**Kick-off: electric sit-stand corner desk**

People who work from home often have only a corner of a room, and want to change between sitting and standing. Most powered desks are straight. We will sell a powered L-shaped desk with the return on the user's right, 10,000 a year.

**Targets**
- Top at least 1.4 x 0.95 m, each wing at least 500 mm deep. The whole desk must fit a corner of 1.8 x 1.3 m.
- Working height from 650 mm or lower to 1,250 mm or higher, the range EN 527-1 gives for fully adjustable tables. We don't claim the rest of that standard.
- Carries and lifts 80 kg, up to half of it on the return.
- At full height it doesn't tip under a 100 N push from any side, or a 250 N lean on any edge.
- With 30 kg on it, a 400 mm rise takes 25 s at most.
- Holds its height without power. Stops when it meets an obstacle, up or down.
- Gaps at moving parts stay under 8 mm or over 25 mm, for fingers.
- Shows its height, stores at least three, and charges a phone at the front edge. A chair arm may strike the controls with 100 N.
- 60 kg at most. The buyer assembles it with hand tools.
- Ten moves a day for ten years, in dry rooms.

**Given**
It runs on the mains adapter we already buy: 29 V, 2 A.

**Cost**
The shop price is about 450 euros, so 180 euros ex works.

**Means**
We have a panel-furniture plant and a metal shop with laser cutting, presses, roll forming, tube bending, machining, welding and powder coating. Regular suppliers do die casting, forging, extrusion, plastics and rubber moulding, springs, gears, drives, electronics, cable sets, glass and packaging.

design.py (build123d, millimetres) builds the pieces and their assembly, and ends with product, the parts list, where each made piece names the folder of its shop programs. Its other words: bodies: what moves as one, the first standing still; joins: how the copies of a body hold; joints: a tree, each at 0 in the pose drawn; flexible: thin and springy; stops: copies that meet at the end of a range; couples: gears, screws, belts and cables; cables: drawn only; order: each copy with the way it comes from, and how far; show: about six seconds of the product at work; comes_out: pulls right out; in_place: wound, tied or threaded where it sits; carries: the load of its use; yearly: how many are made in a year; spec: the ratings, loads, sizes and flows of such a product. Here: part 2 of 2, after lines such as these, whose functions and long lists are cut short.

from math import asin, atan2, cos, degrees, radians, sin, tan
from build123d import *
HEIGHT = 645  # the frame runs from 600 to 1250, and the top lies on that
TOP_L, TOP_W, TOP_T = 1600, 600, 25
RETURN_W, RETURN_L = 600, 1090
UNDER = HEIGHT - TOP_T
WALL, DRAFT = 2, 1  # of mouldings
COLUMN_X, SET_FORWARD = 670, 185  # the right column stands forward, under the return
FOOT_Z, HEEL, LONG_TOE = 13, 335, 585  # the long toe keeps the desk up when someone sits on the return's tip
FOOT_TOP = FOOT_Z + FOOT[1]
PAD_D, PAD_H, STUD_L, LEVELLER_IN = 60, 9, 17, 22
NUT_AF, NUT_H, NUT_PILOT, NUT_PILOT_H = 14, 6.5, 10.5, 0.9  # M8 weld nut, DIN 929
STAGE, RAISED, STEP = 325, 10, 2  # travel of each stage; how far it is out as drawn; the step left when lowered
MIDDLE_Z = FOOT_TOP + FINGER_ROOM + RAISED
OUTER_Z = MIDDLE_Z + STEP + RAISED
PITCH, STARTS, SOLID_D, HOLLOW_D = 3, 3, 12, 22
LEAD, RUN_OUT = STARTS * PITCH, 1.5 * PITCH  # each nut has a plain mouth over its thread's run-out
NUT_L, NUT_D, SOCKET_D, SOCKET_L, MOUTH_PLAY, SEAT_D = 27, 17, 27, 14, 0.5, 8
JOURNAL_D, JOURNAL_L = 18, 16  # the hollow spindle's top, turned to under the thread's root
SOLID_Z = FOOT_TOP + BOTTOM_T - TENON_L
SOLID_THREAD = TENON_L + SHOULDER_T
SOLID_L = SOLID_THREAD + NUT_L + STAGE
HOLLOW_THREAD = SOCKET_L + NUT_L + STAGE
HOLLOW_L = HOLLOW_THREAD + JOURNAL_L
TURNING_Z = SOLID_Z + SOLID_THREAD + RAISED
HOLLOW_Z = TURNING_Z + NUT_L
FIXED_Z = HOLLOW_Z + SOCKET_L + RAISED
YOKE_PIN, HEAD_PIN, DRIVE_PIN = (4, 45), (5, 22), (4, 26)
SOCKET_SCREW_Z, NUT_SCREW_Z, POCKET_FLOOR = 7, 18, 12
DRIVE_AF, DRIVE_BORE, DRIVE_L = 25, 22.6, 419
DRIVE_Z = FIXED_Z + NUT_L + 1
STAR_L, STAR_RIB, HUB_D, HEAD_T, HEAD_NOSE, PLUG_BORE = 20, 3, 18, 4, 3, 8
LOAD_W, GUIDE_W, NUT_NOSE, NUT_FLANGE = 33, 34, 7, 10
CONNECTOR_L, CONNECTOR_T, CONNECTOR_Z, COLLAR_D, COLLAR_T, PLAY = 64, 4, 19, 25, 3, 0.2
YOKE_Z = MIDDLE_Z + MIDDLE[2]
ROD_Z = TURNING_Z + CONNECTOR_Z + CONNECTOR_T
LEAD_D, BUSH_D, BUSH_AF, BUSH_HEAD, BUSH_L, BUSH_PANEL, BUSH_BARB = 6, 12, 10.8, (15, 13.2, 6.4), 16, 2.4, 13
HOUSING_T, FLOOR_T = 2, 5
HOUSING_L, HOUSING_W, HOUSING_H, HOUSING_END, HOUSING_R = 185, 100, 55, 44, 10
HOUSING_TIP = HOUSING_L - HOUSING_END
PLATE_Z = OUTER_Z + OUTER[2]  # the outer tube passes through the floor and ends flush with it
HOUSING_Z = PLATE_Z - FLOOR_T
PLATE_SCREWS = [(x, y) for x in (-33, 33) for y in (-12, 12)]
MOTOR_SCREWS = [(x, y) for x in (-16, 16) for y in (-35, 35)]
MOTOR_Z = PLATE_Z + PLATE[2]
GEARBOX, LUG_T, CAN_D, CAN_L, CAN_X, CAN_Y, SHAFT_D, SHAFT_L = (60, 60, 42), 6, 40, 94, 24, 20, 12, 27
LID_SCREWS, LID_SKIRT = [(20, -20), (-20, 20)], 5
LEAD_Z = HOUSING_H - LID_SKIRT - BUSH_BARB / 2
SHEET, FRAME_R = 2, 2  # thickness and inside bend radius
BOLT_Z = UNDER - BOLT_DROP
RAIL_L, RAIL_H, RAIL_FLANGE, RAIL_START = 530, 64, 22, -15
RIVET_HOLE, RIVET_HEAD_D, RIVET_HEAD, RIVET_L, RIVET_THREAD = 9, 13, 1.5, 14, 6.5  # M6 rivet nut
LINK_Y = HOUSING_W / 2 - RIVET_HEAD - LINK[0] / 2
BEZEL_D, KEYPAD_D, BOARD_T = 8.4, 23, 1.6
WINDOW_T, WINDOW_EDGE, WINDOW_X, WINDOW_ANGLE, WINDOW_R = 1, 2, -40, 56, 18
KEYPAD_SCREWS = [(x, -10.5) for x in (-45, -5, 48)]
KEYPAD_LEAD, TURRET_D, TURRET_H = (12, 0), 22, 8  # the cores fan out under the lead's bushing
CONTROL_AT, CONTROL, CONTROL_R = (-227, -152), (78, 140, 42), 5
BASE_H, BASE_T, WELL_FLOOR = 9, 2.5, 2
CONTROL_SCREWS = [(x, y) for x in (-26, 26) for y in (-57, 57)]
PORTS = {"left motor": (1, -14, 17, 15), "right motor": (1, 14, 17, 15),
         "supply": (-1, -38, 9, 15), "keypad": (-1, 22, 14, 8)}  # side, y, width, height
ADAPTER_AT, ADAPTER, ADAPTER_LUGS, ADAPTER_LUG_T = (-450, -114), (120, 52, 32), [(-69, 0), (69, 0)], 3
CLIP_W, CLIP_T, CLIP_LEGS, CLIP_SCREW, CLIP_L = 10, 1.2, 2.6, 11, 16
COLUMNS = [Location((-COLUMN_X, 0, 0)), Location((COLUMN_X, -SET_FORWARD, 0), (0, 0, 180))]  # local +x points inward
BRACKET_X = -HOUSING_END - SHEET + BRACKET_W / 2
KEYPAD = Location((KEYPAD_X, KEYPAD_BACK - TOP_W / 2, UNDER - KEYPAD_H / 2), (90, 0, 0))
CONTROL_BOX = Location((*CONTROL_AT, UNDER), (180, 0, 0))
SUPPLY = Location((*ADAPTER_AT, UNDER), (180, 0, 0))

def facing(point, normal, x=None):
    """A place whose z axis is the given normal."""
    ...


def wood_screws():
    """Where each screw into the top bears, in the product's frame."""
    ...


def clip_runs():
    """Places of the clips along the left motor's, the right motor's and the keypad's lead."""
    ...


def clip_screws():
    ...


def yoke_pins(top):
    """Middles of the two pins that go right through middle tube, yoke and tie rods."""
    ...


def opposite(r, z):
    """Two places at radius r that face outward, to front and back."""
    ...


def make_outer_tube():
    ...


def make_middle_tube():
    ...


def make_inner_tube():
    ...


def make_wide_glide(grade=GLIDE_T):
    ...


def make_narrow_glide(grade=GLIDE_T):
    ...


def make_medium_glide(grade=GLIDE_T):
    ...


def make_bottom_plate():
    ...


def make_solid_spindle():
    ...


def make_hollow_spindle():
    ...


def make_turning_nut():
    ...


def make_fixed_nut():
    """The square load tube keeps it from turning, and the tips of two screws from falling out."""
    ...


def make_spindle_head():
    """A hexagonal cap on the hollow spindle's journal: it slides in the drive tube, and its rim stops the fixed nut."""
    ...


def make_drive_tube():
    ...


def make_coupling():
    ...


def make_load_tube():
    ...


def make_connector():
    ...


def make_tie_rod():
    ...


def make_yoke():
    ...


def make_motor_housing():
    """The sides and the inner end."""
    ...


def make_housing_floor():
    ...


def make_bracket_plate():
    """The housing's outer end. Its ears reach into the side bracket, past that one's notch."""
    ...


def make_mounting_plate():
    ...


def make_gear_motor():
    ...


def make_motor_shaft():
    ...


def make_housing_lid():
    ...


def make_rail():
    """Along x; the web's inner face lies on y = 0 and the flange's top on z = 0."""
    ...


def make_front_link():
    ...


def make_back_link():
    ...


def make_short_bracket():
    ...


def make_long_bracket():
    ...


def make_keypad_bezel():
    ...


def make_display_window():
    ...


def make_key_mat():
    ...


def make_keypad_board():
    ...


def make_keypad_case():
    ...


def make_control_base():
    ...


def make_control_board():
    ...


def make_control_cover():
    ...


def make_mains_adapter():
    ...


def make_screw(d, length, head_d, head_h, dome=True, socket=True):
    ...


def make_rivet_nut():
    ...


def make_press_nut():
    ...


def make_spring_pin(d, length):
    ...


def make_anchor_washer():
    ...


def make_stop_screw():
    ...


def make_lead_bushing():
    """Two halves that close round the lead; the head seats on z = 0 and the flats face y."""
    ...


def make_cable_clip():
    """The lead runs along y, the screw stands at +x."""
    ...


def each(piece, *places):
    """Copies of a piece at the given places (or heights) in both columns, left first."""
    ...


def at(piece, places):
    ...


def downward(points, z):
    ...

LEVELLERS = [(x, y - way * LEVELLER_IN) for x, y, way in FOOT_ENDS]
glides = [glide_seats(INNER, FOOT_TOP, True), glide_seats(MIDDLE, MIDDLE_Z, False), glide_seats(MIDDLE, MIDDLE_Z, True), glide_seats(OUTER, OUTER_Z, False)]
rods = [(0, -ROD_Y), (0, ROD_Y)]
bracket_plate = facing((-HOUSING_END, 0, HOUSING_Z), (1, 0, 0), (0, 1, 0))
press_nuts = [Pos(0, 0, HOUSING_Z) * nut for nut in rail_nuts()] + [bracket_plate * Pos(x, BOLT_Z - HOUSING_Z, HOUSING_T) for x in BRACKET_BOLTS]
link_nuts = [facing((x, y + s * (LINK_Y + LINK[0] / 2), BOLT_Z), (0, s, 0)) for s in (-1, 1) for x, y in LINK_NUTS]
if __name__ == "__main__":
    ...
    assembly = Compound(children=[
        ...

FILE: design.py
        *each(make_inner_tube(), FOOT_TOP),  # Inner tube
        *each(make_middle_tube(), MIDDLE_Z),  # Middle tube
        *each(make_outer_tube(), OUTER_Z),  # Outer tube
        *each(make_wide_glide(), *[seat for sides, _ in glides for seat in sides]),  # Wide glide
        *each(make_narrow_glide(), *[seat for _, ends in glides[:2] for seat in ends]),  # Narrow glide

        *each(make_medium_glide(), *[seat for _, ends in glides[2:] for seat in ends]),  # Medium glide
        *each(make_bottom_plate(), FOOT_TOP),  # Bottom plate
        *each(make_anchor_washer(), FOOT_TOP - 1),  # Anchor washer
        *each(make_screw(5, 12, 8.5, 5, dome=False), *downward([(0, 0)], FOOT_TOP - 1)),  # Anchor screw
        *each(make_solid_spindle(), SOLID_Z),  # Solid spindle
        *each(make_stop_screw(), SOLID_Z + SOLID_L),  # Stop screw
        *each(make_turning_nut(), TURNING_Z),  # Turning nut
        *each(make_hollow_spindle(), HOLLOW_Z),  # Hollow spindle
        *each(make_fixed_nut(), FIXED_Z),  # Fixed nut
        *each(make_spindle_head(), HOLLOW_Z + HOLLOW_THREAD),  # Spindle head
        *each(make_screw(4, 6, 7.6, 2.2), *opposite(SOCKET_D / 2, HOLLOW_Z + SOCKET_SCREW_Z)),  # Socket screw
        *each(make_screw(3, 4, 5.7, 1.65), *opposite(LOAD_W / 2, FIXED_Z + NUT_SCREW_Z)),  # Nut screw
        *each(make_spring_pin(*YOKE_PIN), *yoke_pins(YOKE_Z)),  # Yoke pin
        *each(make_spring_pin(*HEAD_PIN), facing((0, 0, HOLLOW_Z + HOLLOW_L - JOURNAL_L / 2), (1, 0, 0))),  # Head pin
        *each(make_spring_pin(*DRIVE_PIN), facing((0, 0, DRIVE_Z + DRIVE_L - STAR_L / 2), (0, 1, 0))),  # Drive pin
        *each(make_drive_tube(), DRIVE_Z),  # Drive tube
        *each(make_coupling(), DRIVE_Z + DRIVE_L - STAR_L),  # Coupling
        *each(make_load_tube(), FIXED_Z + NUT_FLANGE),  # Load tube
        *each(make_connector(), ROD_Z - CONNECTOR_T),  # Connector
        *each(make_tie_rod(), *[Pos(x, y, ROD_Z) for x, y in rods]),  # Tie rod
        *each(make_yoke(), YOKE_Z),  # Yoke
        *each(make_screw(4, 12, 7.6, 2.2), *downward(rods, ROD_Z - CONNECTOR_T)),  # Rod screw
        *each(make_motor_housing(), HOUSING_Z),  # Motor housing
        *each(make_housing_floor(), HOUSING_Z),  # Housing floor
        *each(make_bracket_plate(), bracket_plate),  # Bracket plate
        *each(make_press_nut(), *press_nuts),  # Press nut
        *each(make_mounting_plate(), PLATE_Z),  # Mounting plate
        *each(make_screw(4, 10, 7.6, 2.2), *downward(PLATE_SCREWS, HOUSING_Z)),  # Plate screw
        *each(make_gear_motor(), MOTOR_Z),  # Gear motor
        *each(make_motor_shaft(), MOTOR_Z),  # Motor shaft
        *each(make_screw(4, 10, 7, 4, dome=False), *[Pos(x, y, MOTOR_Z + LUG_T) for x, y in MOTOR_SCREWS]),  # Motor screw
        *each(make_housing_lid(), HOUSING_Z + HOUSING_H),  # Housing lid
        *each(make_screw(4, 10, 7.6, 2.2), *[Pos(x, y, MOTOR_Z + GEARBOX[2] + WALL) for x, y in LID_SCREWS]),  # Lid screw
        *each(make_lead_bushing(), facing((HOUSING_TIP, CAN_Y, HOUSING_Z + LEAD_Z), (1, 0, 0), (0, 0, 1))),  # Lead bushing
        *each(make_rail(), Location((RAIL_START + RAIL_L, -HOUSING_W / 2, UNDER), (0, 0, 180)), Pos(RAIL_START, HOUSING_W / 2, UNDER)),  # Rail
        COLUMNS[0] * Pos(BRACKET_X, 0, UNDER) * make_short_bracket(),  # Short bracket-1
        COLUMNS[1] * Pos(BRACKET_X, 0, UNDER) * make_long_bracket(),  # Long bracket-1
        *each(make_screw(6, 10, 10.5, 3.3), *[nut * Location((0, 0, -HOUSING_T - SHEET), (180, 0, 0)) for nut in press_nuts]),  # Frame screw
        Pos(0, -LINK_Y, BOLT_Z) * make_front_link(),  # Front link-1
        Pos(0, LINK_Y, BOLT_Z) * make_back_link(),  # Back link-1
        *at(make_rivet_nut(), link_nuts),  # Link nut
        *at(make_screw(6, 20, 10.5, 3.3), [nut * Pos(0, 0, RIVET_HEAD + SHEET) for nut in link_nuts]),  # Link screw
        *at(make_screw(4.8, 19, 9.1, 4, socket=False), [Location(p, (180, 0, 0)) for p in wood_screws()]),  # Top screw
        KEYPAD * make_keypad_bezel(),  # Keypad bezel-1
        KEYPAD * Pos(0, 0, -WINDOW_T) * make_display_window(),  # Display window-1
        KEYPAD * make_key_mat(),  # Key mat-1
        KEYPAD * Pos(0, 0, -BEZEL_D - BOARD_T) * make_keypad_board(),  # Keypad board-1
        KEYPAD * make_keypad_case(),  # Keypad case-1
        KEYPAD * Location((*KEYPAD_LEAD, -KEYPAD_D - TURRET_H), (180, 0, 0)) * make_lead_bushing(),  # Lead bushing-3
        *at(make_screw(2.2, 19, 4.2, 1.8, socket=False), [KEYPAD * p for p in downward(KEYPAD_SCREWS, -KEYPAD_D)]),  # Keypad screw
        CONTROL_BOX * make_control_base(),  # Control base-1
        CONTROL_BOX * Pos(0, 0, BASE_H - BOARD_T) * make_control_board(),  # Control board-1
        CONTROL_BOX * make_control_cover(),  # Control cover-1
        *at(make_screw(2.9, 9.5, 5.5, 2.4, socket=False), [CONTROL_BOX * Pos(x, y, BASE_H + WELL_FLOOR) for x, y in CONTROL_SCREWS]),  # Cover screw
        SUPPLY * make_mains_adapter(),  # Mains adapter-1
        *at(make_cable_clip(), [clip for run in clip_runs() for clip in run]),  # Cable clip
        *at(make_screw(4.2, 16, 8, 3.5, socket=False), [Location(p, (180, 0, 0)) for p in clip_screws()]),  # Clip screw
    ])


# ---- The product

X, Y, Z = [1, 0, 0], [0, 1, 0], [0, 0, 1]
BLACK, PLASTIC = "black paint", "black plastic"
STEEL, STRONG, ACETAL, NYLON = "mild steel S235", "structural steel S355", "acetal (POM)", "PA6"
# The heavier, right column takes 3.9 N m at full load, and 7.7 at worst (half the load on the return, full height, old grease).
# The controller cuts off at 4.5 A, which is 8 N m. Worm and brake hold the 1.6 N m that the load turns back with
MOTOR = "worm gear motor 24 V 4 A, 7 N m, 75 rpm without load, with spring brake and two Hall sensors, shaft 12 mm"
MOTOR_NMM, COLUMN_LOAD = 7000, 860
TURNS = [-RAISED / LEAD * 360, (STAGE - RAISED) / LEAD * 360]
TRAVEL = [-RAISED, STAGE - RAISED]
M8_PITCH = 1.25


def neg(v):
    return [-a for a in v]


def copies(name, first, last):
    return [f"{name}-{i}" for i in range(first, last + 1)]


def of(n, name, per=1, *which):
    """The copies of a piece in column n (0 left, 1 right), which has `per` of them."""
    return [f"{name}-{n * per + i}" for i in which or range(1, per + 1)]


def made(material, finish, *names, **more):
    return {name: {"folder": name.lower().replace(" ", "_"), "material": material, "finish": finish, **more} for name in names}

def thread(male, d, pitch, start, end, xy=(0, 0)):
    return {"male": male, "d": d, "pitch": pitch, "from": [*xy, start], "to": [*xy, end]}


def spindle_couple(follows, drive, ratio, between, left=False):
    return {"follows": follows, "drive": drive, "ratio": ratio, "between": between, "starts": STARTS, "left": left}


def spring_pin(d, length):
    return {"bought": f"slotted spring pin ISO 8752 {d} x {length}, heavy duty", "material": "spring steel", "finish": "blackened steel"}


def put(names, way=None, travel=30):
    names = [names] if isinstance(names, str) else names
    return {"put": names, "from": way, "travel": travel} if way else {"put": names}


def glide_ring(n, ring):
    first = ring % 2 * 2 + 1
    return of(n, "Wide glide", 8, 2 * ring + 1, 2 * ring + 2) + of(n, "Narrow glide" if ring < 2 else "Medium glide", 4, first, first + 1)

def column(n):
    """Bodies, joins, joints, couples, stops and steps of one column."""
    side, foot_name, bracket_name = (("left", "Short foot-1", "Short bracket-1"), ("right", "Long foot-1", "Long bracket-1"))[n]
    x, y = (X, Y) if n == 0 else (neg(X), neg(Y))
    axis = list(COLUMNS[n].position)
    c = lambda name: f"{name}-{n + 1}"
    socket_screws, nut_screws, rod_screws, pins = [of(n, name, 2) for name in ("Socket screw", "Nut screw", "Rod screw", "Yoke pin")]
    nuts, frame_screws = of(n, "Press nut", 8), of(n, "Frame screw", 8)
    group = lambda name, *steps: {"group": f"{side} {name}", "steps": list(steps)}
    glides = lambda ring, way: [put(g, w if way > 0 else neg(w), 5) for g, w in zip(glide_ring(n, ring), (neg(x), x, neg(y), y))]
    screwed = lambda pair: [put(pair[0], neg(y), 10), put(pair[1], y, 10)]
    return {
        "bodies": {
            f"{side} middle": [c("Middle tube"), c("Yoke"), c("Connector"), *of(n, "Tie rod", 2), *rod_screws, *pins, *glide_ring(n, 1), *glide_ring(n, 2)],
            f"{side} spindle": [c("Hollow spindle"), c("Turning nut"), c("Spindle head"), c("Head pin"), *socket_screws],
            f"{side} drive": [c("Motor shaft"), c("Coupling"), c("Drive tube"), c("Drive pin")]},
        "top": [*map(c, ("Outer tube", "Motor housing", "Housing floor", "Bracket plate", "Mounting plate", "Load tube", "Fixed nut", "Gear motor", "Housing lid")),
                bracket_name, *nut_screws, *glide_ring(n, 3), *nuts, *frame_screws, *of(n, "Rail", 2),
                *of(n, "Plate screw", 4), *of(n, "Motor screw", 4), *of(n, "Lid screw", 2)],
        "joins": [
            [c("Foot plate"), foot_name, "weld"],  # plug welds, ground flush
            *[[nut, foot_name, "weld"] for nut in of(n, "Foot nut", 2)],  # projection welds, on a horn through the open end
            [c("Bottom plate"), c("Inner tube"), "weld"],  # MIG with the arc on the plate, ground flush
            *[[c(a), c(b), "weld"] for a, b in (("Motor housing", "Housing floor"), ("Bracket plate", "Housing floor"), ("Bracket plate", "Motor housing"))],  # laser
            # Both tubes pass through their plates, and are laser-welded on mandrels that hold them square
            [c("Outer tube"), c("Housing floor"), "weld"], [c("Load tube"), c("Mounting plate"), "weld"],
            # The pegs' grip serves only in assembly; after that the next tube keeps each glide in its holes
            *[[g, c(tube), "press"] for ring, tube in enumerate(("Inner tube", "Middle tube", "Middle tube", "Outer tube")) for g in glide_ring(n, ring)],
            *[[cap, foot_name, "snap"] for cap in of(n, "Foot cap", 2)],
            *[[nut, c("Motor housing"), "press"] for nut in nuts[:4]], *[[nut, c("Bracket plate"), "press"] for nut in nuts[4:]],
            *[[pin, c("Middle tube"), "press"] for pin in pins],
            *[[c("Head pin"), c(piece), "press"] for piece in ("Spindle head", "Hollow spindle")],
            *[[c("Drive pin"), c(piece), "press"] for piece in ("Motor shaft", "Coupling", "Drive tube")]],
        "joints": [
            {"name": f"{side} lower stage", "type": "slide", "on": "feet", "moves": f"{side} middle", "at": axis, "axis": Z, "range": TRAVEL},
            {"name": f"{side} spindle", "type": "hinge", "on": f"{side} middle", "moves": f"{side} spindle", "at": axis, "axis": Z, "range": TURNS}],
        "motor": {"name": f"{side} motor", "type": "hinge", "on": "desk", "moves": f"{side} drive", "at": axis, "axis": Z, "range": TURNS,
                  "holds_by": [c("Gear motor"), c("Motor shaft")]},
        "couples": [
            {"follows": f"{side} spindle", "drive": f"{side} motor", "ratio": 1, "between": [c("Spindle head"), c("Drive tube")]},
            spindle_couple(f"{side} lower stage", f"{side} spindle", LEAD / 360, [c("Solid spindle"), c("Turning nut")])],
        "stops": [{"joint": f"{side} lower stage", "at": TRAVEL[0], "between": [c("Turning nut"), c("Solid spindle")]},
                  {"joint": f"{side} lower stage", "at": TRAVEL[1], "between": [c("Turning nut"), c("Stop screw")]},
                  *[{"joint": f"leveller {i}", "at": 0, "between": [f"Leveller-{i}", foot_name]} for i in (2 * n + 1, 2 * n + 2)]],
        "steps": [
            group("foot", put(foot_name), put(c("Foot plate"), Y, 600),
                  *[{"put": [nut], "path": [[0, 0, 2], [0, way * 40, 0]]} for nut, way in zip(of(n, "Foot nut", 2), (-1, 1))],
                  *[put(cap, way) for cap, way in zip(of(n, "Foot cap", 2), (neg(Y), Y))], put(of(n, "Leveller", 2), neg(Z))),
            group("inner", put(c("Inner tube")), put(c("Bottom plate"), neg(Z)), *glides(0, 1)),
            group("outer", put(c("Housing floor")), put(c("Outer tube"), neg(Z)), put(c("Motor housing"), x, 190), put(c("Bracket plate"), neg(x)),
                  put(nuts[:2], y, 10), put(nuts[2:4], neg(y), 10), put(nuts[4:], x, 10), *glides(3, -1)),
            group("spindles", put(c("Hollow spindle")), put(c("Fixed nut"), Z, 370), put(c("Turning nut"), neg(Z)), *screwed(socket_screws),
                  put(c("Solid spindle"), neg(Z), 350), put(c("Stop screw"), Z, 90), put(c("Spindle head"), Z), put(c("Head pin"), x)),
            group("lifter", put(c("Mounting plate")), put(c("Load tube"), neg(Z)), put(c("Yoke"), neg(Z), 450), put(f"@{side} spindles", neg(Z), 370),
                  *screwed(nut_screws), put(of(n, "Tie rod", 2), neg(Z)), put(c("Connector"), neg(x)), put(rod_screws, neg(Z), 14)),
            group("tubes", put(c("Middle tube")), *glides(1, -1), put(f"@{side} inner", Z, 510), put(f"@{side} lifter", Z, 520),
                  put(pins, x, 50), *glides(2, 1), put(c("Anchor washer"), neg(Z)), put(c("Anchor screw"), neg(Z))),
            group("motor", put([c("Gear motor"), c("Motor shaft")]), put(c("Coupling"), neg(Z)), put(c("Drive tube"), neg(Z)), put(c("Drive pin"), y)),
            group("column", put(f"@{side} outer"), put(f"@{side} tubes", Z, 590), put(of(n, "Plate screw", 4), neg(Z), 12),
                  put(f"@{side} motor", Z, 490), put(of(n, "Motor screw", 4), Z, 50), put(c("Lead bushing"), Z), put(c("Housing lid"), Z), put(of(n, "Lid screw", 2), Z),
                  put(f"@{side} foot", neg(Z)), put(of(n, "Foot screw", 4), neg(Z)),
                  put(bracket_name, Z, 50), put(frame_screws[4:], neg(x)),
                  put(of(n, "Rail", 2, 1), neg(y)), put(frame_screws[:2], neg(y)), put(of(n, "Rail", 2, 2), y), put(frame_screws[2:4], y))]}


def lead(d, *stations):
    """A lead under the top, through places whose x axis it follows."""
    return {"d": d, "finish": "black rubber", "through": [["desk", list(s.position), list(s.x_axis.direction)] for s in stations]}


def into_socket(port, axis_height):
    side, y, _, _ = PORTS[port]
    return [CONTROL_BOX * Location((side * (CONTROL[0] / 2 + out), y, BASE_H + axis_height), (0, 0, 90 + 90 * side)) for out in (25, -6)]


def from_motor(n):
    return [COLUMNS[n] * Pos(x, CAN_Y, HOUSING_Z + LEAD_Z) for x in (CAN_X + CAN_L, HOUSING_TIP + 12)]


def through_clips(run):
    return [clip * Location((0, 0, LEAD_D / 2 + CLIP_T), (0, 0, -90)) for clip in clip_runs()[run]]


LEFT, RIGHT = column(0), column(1)
TOP_SCREWS = copies("Top screw", 1, len(wood_screws()))
CLIPS, CLIP_SCREWS = [copies(name, 1, len(clip_screws())) for name in ("Cable clip", "Clip screw")]
product = {
    "name": "Electric sit-stand corner desk",
    "yearly": 10000,
    "pieces": {
        **made("MDF", "white plastic", "Top"),
        "Edge band": {"bought": "ABS edge band 28 x 1.5, white, from the roll, trimmed flush", "material": "ABS", "finish": "white plastic", "flexible": True},
        **made(STRONG, BLACK, "Short foot", "Long foot", "Inner tube", "Middle tube", "Outer tube", "Short bracket", "Long bracket"),
        **made(STEEL, "steel", "Foot plate"),
        **made(STEEL, BLACK, "Bottom plate", "Motor housing", "Housing floor", "Bracket plate", "Front link", "Back link", "Rail"),
        **made(STEEL, "zinc steel", "Load tube", "Mounting plate"),
        # The four threads are trapezoidal and greased; their hands and starts stand in the couples
        **made("steel C45", "oiled steel", "Solid spindle", threads=[thread(True, SOLID_D, PITCH, SOLID_THREAD, SOLID_L)]),
        **made(STEEL, "oiled steel", "Hollow spindle", threads=[thread(True, HOLLOW_D, PITCH, SOCKET_L, HOLLOW_THREAD)]),
        **made(ACETAL, "white plastic", "Turning nut", threads=[thread(False, SOLID_D, PITCH, RUN_OUT, NUT_L)]),
        **made(ACETAL, "white plastic", "Fixed nut", threads=[thread(False, HOLLOW_D, PITCH, RUN_OUT, NUT_L)]),
        **made(ACETAL, "white plastic", "Spindle head", "Coupling"),
        **made(ACETAL, "dark grey plastic", "Wide glide", "Narrow glide", "Medium glide"),
        **made(NYLON, PLASTIC, "Connector", "Yoke"),
        **made("PP", PLASTIC, "Foot cap"),
        **made("aluminium 6063-T6", "aluminium", "Drive tube"),
        **made("aluminium 6061-T6", "aluminium", "Tie rod"),
        **made("ABS", PLASTIC, "Housing lid", "Keypad case"),
        **made("ABS V0", PLASTIC, "Control base", "Control cover"),
        **made("ABS", "#4a4a4e plastic", "Keypad bezel"),
        **made("PC", "#101014 plastic", "Display window"),
        **made("silicone", "black rubber", "Key mat"),
        **made("FR4", "green", "Keypad board", "Control board"),
        "Gear motor": {"bought": MOTOR, "material": "steel", "finish": "zinc steel", "grams": 720,
                       "threads": [thread(False, 4, 0.7, GEARBOX[2], GEARBOX[2] - 10, xy) for xy in LID_SCREWS]},
        "Motor shaft": {"bought": MOTOR, "material": "steel", "finish": "steel", "grams": 55},
        "Mains adapter": {"bought": "power supply 100-240 V to 29 V, 2 A, 58 W, double insulated, with fixing lugs and C8 inlet, two-pole 4.2 mm plug",
                          "material": "PC", "finish": PLASTIC, "grams": 260},
        "Leveller": {"bought": "levelling foot, fixed base M8 x 17, base 60, 120 kg", "material": "PA6", "finish": PLASTIC, "grams": 35,
                     "threads": [thread(True, 8, M8_PITCH, FOOT_Z, FOOT_Z + STUD_L)]},
        "Lead bushing": {"bought": "strain relief bushing, hole 12 x 10.8, round cord 6", "material": NYLON, "finish": PLASTIC, "grams": 1.6},
        "Stop screw": {"bought": "flanged button head screw, ISO 7380-2, M6 x 10, with locking patch", "material": "steel", "finish": "blackened steel",
                       "threads": [thread(True, 6, 1, 0, -10)]},
        "Cable clip": {"bought": "nylon P-clip 6 mm, 10 wide, M4, black", "material": NYLON, "finish": PLASTIC, "grams": 0.65, "flexible": True},
        "Anchor washer": {"bought": "large or penny washer ISO7093 M5, 15 x 1, zinc steel", "material": "zinc steel", "finish": "zinc steel"},
        "Foot nut": {"bought": "hexagon weld nut DIN 929 M8, unplated", "material": STEEL, "finish": "steel",
                     "threads": [thread(False, 8, M8_PITCH, -NUT_PILOT_H, NUT_H)]},
        "Link nut": {"bought": "blind rivet nut M6, flat head, sheet 0.5-3, steel", "material": "zinc steel", "finish": "zinc steel", "grams": 4.3,
                     "threads": [thread(False, 6, 1, RIVET_THREAD - RIVET_L, -RIVET_L)]},
        "Press nut": {"bought": "CLINCH M6"},
        "Yoke pin": spring_pin(*YOKE_PIN), "Head pin": spring_pin(*HEAD_PIN), "Drive pin": spring_pin(*DRIVE_PIN),
        **{name: {"bought": size, "finish": "blackened steel"} for name, size in {
            "Anchor screw": "ISO4762 M5x12 with locking patch", "Motor screw": "ISO4762 M4x10 with locking patch",
            "Plate screw": "ISO7380 M4x10 with locking patch", "Rod screw": "ISO7380 M4x12 with locking patch",
            "Socket screw": "ISO7380 M4x6 with locking patch", "Nut screw": "ISO7380 M3x4 with locking patch",
            "Foot screw": "ISO4762 M6x14", "Lid screw": "ISO7380 M4x10", "Frame screw": "ISO7380 M6x10", "Link screw": "ISO7380 M6x20",
            "Top screw": "TAPPING 4.8x19", "Clip screw": "TAPPING 4.2x16", "Keypad screw": "TAPPING 2.2x19", "Cover screw": "TAPPING 2.9x9.5"}.items()}},
    "bodies": {
        "feet": [], **LEFT["bodies"], **RIGHT["bodies"], **{f"leveller {i}": [f"Leveller-{i}"] for i in range(1, 5)},
        "desk": [*LEFT["top"], *RIGHT["top"], *TOP_SCREWS, *copies("Link nut", 1, 8), *copies("Link screw", 1, 8), *copies("Lead bushing", 1, 3),
                 *copies("Keypad screw", 1, 3), *copies("Cover screw", 1, 4), *CLIPS, *CLIP_SCREWS,
                 *[f"{name}-1" for name in ("Top", "Edge band", "Front link", "Back link", "Keypad bezel", "Display window", "Key mat", "Keypad board",
                                            "Keypad case", "Control base", "Control board", "Control cover", "Mains adapter")]]},
    "joins": [*LEFT["joins"], *RIGHT["joins"], ["Edge band-1", "Top-1", "glue"], ["Display window-1", "Keypad bezel-1", "glue"],
              ["Lead bushing-3", "Keypad case-1", "snap"],
              *[[nut, "Front link-1", "crimp"] for nut in copies("Link nut", 1, 4)], *[[nut, "Back link-1", "crimp"] for nut in copies("Link nut", 5, 8)]],
    "joints": [*LEFT["joints"], *RIGHT["joints"],
               {"name": "upper stage", "type": "slide", "on": "left middle", "moves": "desk", "at": [-COLUMN_X, 0, 0], "axis": Z, "range": TRAVEL},
               LEFT["motor"], RIGHT["motor"],
               # A leveller fills its nut for the first 8 mm, and then screws right out
               *[{"name": f"leveller {i}", "type": "screw", "on": "feet", "moves": f"leveller {i}", "at": [x, y, 0], "axis": neg(Z), "pitch": M8_PITCH,
                  "range": [0, STUD_L / M8_PITCH * 360], "comes_out": True} for i, (x, y) in enumerate(LEVELLERS, 1)]],
    "couples": [*LEFT["couples"],
                spindle_couple("upper stage", "left spindle", LEAD / 360, ["Fixed nut-1", "Hollow spindle-1"], left=True),
                spindle_couple("right spindle", "upper stage", 360 / LEAD, ["Hollow spindle-2", "Fixed nut-2"], left=True),
                {"follows": "right motor", "drive": "right spindle", "ratio": 1, "between": ["Drive tube-2", "Spindle head-2"]},
                RIGHT["couples"][1]],
    "stops": [*LEFT["stops"], *RIGHT["stops"],
              {"joint": "upper stage", "at": TRAVEL[0], "between": ["Fixed nut-1", "Turning nut-1"]},
              {"joint": "upper stage", "at": TRAVEL[1], "between": ["Fixed nut-1", "Spindle head-1"]}],
    "order": [
        *LEFT["steps"], *RIGHT["steps"],
        {"group": "front link", "steps": [put("Front link-1"), put(copies("Link nut", 1, 4), neg(Y))]},
        {"group": "back link", "steps": [put("Back link-1"), put(copies("Link nut", 5, 8), Y)]},
        {"group": "top", "steps": [put("Top-1"), {"put": ["Edge band-1"], "in_place": "wound"}]},  # rolled on with hot-melt glue
        {"group": "keypad back", "steps": [put("Keypad case-1"), put("Lead bushing-3", Y, 12)]},
        {"group": "keypad", "steps": [put("Keypad bezel-1"), put("Display window-1", neg(Y)), put("Key mat-1", Y), put("Keypad board-1", Y),
                                      put("@keypad back", Y), put(copies("Keypad screw", 1, 3), Y)]},
        {"group": "control box", "steps": [put("Control base-1"), put("Control board-1", neg(Z)), put("Control cover-1", neg(Z), 40),
                                           put(copies("Cover screw", 1, 4), neg(Z), 45)]},
        put("@left column"), put("@front link", Z, 60), put("@back link", Z, 60), put("@right column", X, 160),
        put(copies("Link screw", 1, 4), neg(Y)), put(copies("Link screw", 5, 8), Y),
        put("@top", Z), put(TOP_SCREWS[:-6], neg(Z), 90),
        put("@keypad", neg(Z)), put("@control box", neg(Z)), put("Mains adapter-1", neg(Z)), put(TOP_SCREWS[-6:], neg(Z), 60),
        put(CLIPS, neg(Z), 70), put(CLIP_SCREWS, neg(Z), 90)],
    # Six cores run to each motor, four to the keypad, two from the adapter
    "cables": [  # their plugs are left off
        lead(LEAD_D, *from_motor(0), *through_clips(0), *into_socket("left motor", 6)),
        lead(LEAD_D, *from_motor(1), *through_clips(1), *into_socket("right motor", 6)),
        lead(LEAD_D, *[KEYPAD * Location((*KEYPAD_LEAD, z), (0, 90, 0)) for z in (-BEZEL_D - BOARD_T - 3, -KEYPAD_D - TURRET_H - 12)],
             *through_clips(2), *into_socket("keypad", 3.5)),
        lead(3.5, SUPPLY * Pos(ADAPTER[0] / 2, 0, ADAPTER[2] / 2), *into_socket("supply", 6))],
    "show": [{"move": {"left motor": TURNS[1]}, "seconds": 3.5}, {"move": {"left motor": 0}, "seconds": 3}],
    "carries": [{"on": ["Top-1"], "newtons": 1000}],
    "spec": {"size": [TOP_L, RETURN_L + 50, HEIGHT], "grams": 52000, "volts": 29, "watts": 58,
             "loads": [{"on": "Top-1", "newtons": 300, "way": neg(Z), "at": [COLUMN_X, TOP_W / 2 - RETURN_L + 50, HEIGHT]},  # leaning on the return
                       {"on": "Top-1", "newtons": 200, "way": X, "at": [-TOP_L / 2, 0, HEIGHT]}],  # a push from the side
             # Both threads carry the column's load and move alike, so it counts twice over one stage's travel.
             # It is the heavier, right column's share of load, own weight and glide drag, stated on the left motor
             "work": [{"drive": "left motor", "by": "motor", "out": "upper stage", "travel": STAGE, "newtons": 2 * COLUMN_LOAD, "rated": MOTOR_NMM}]},
}
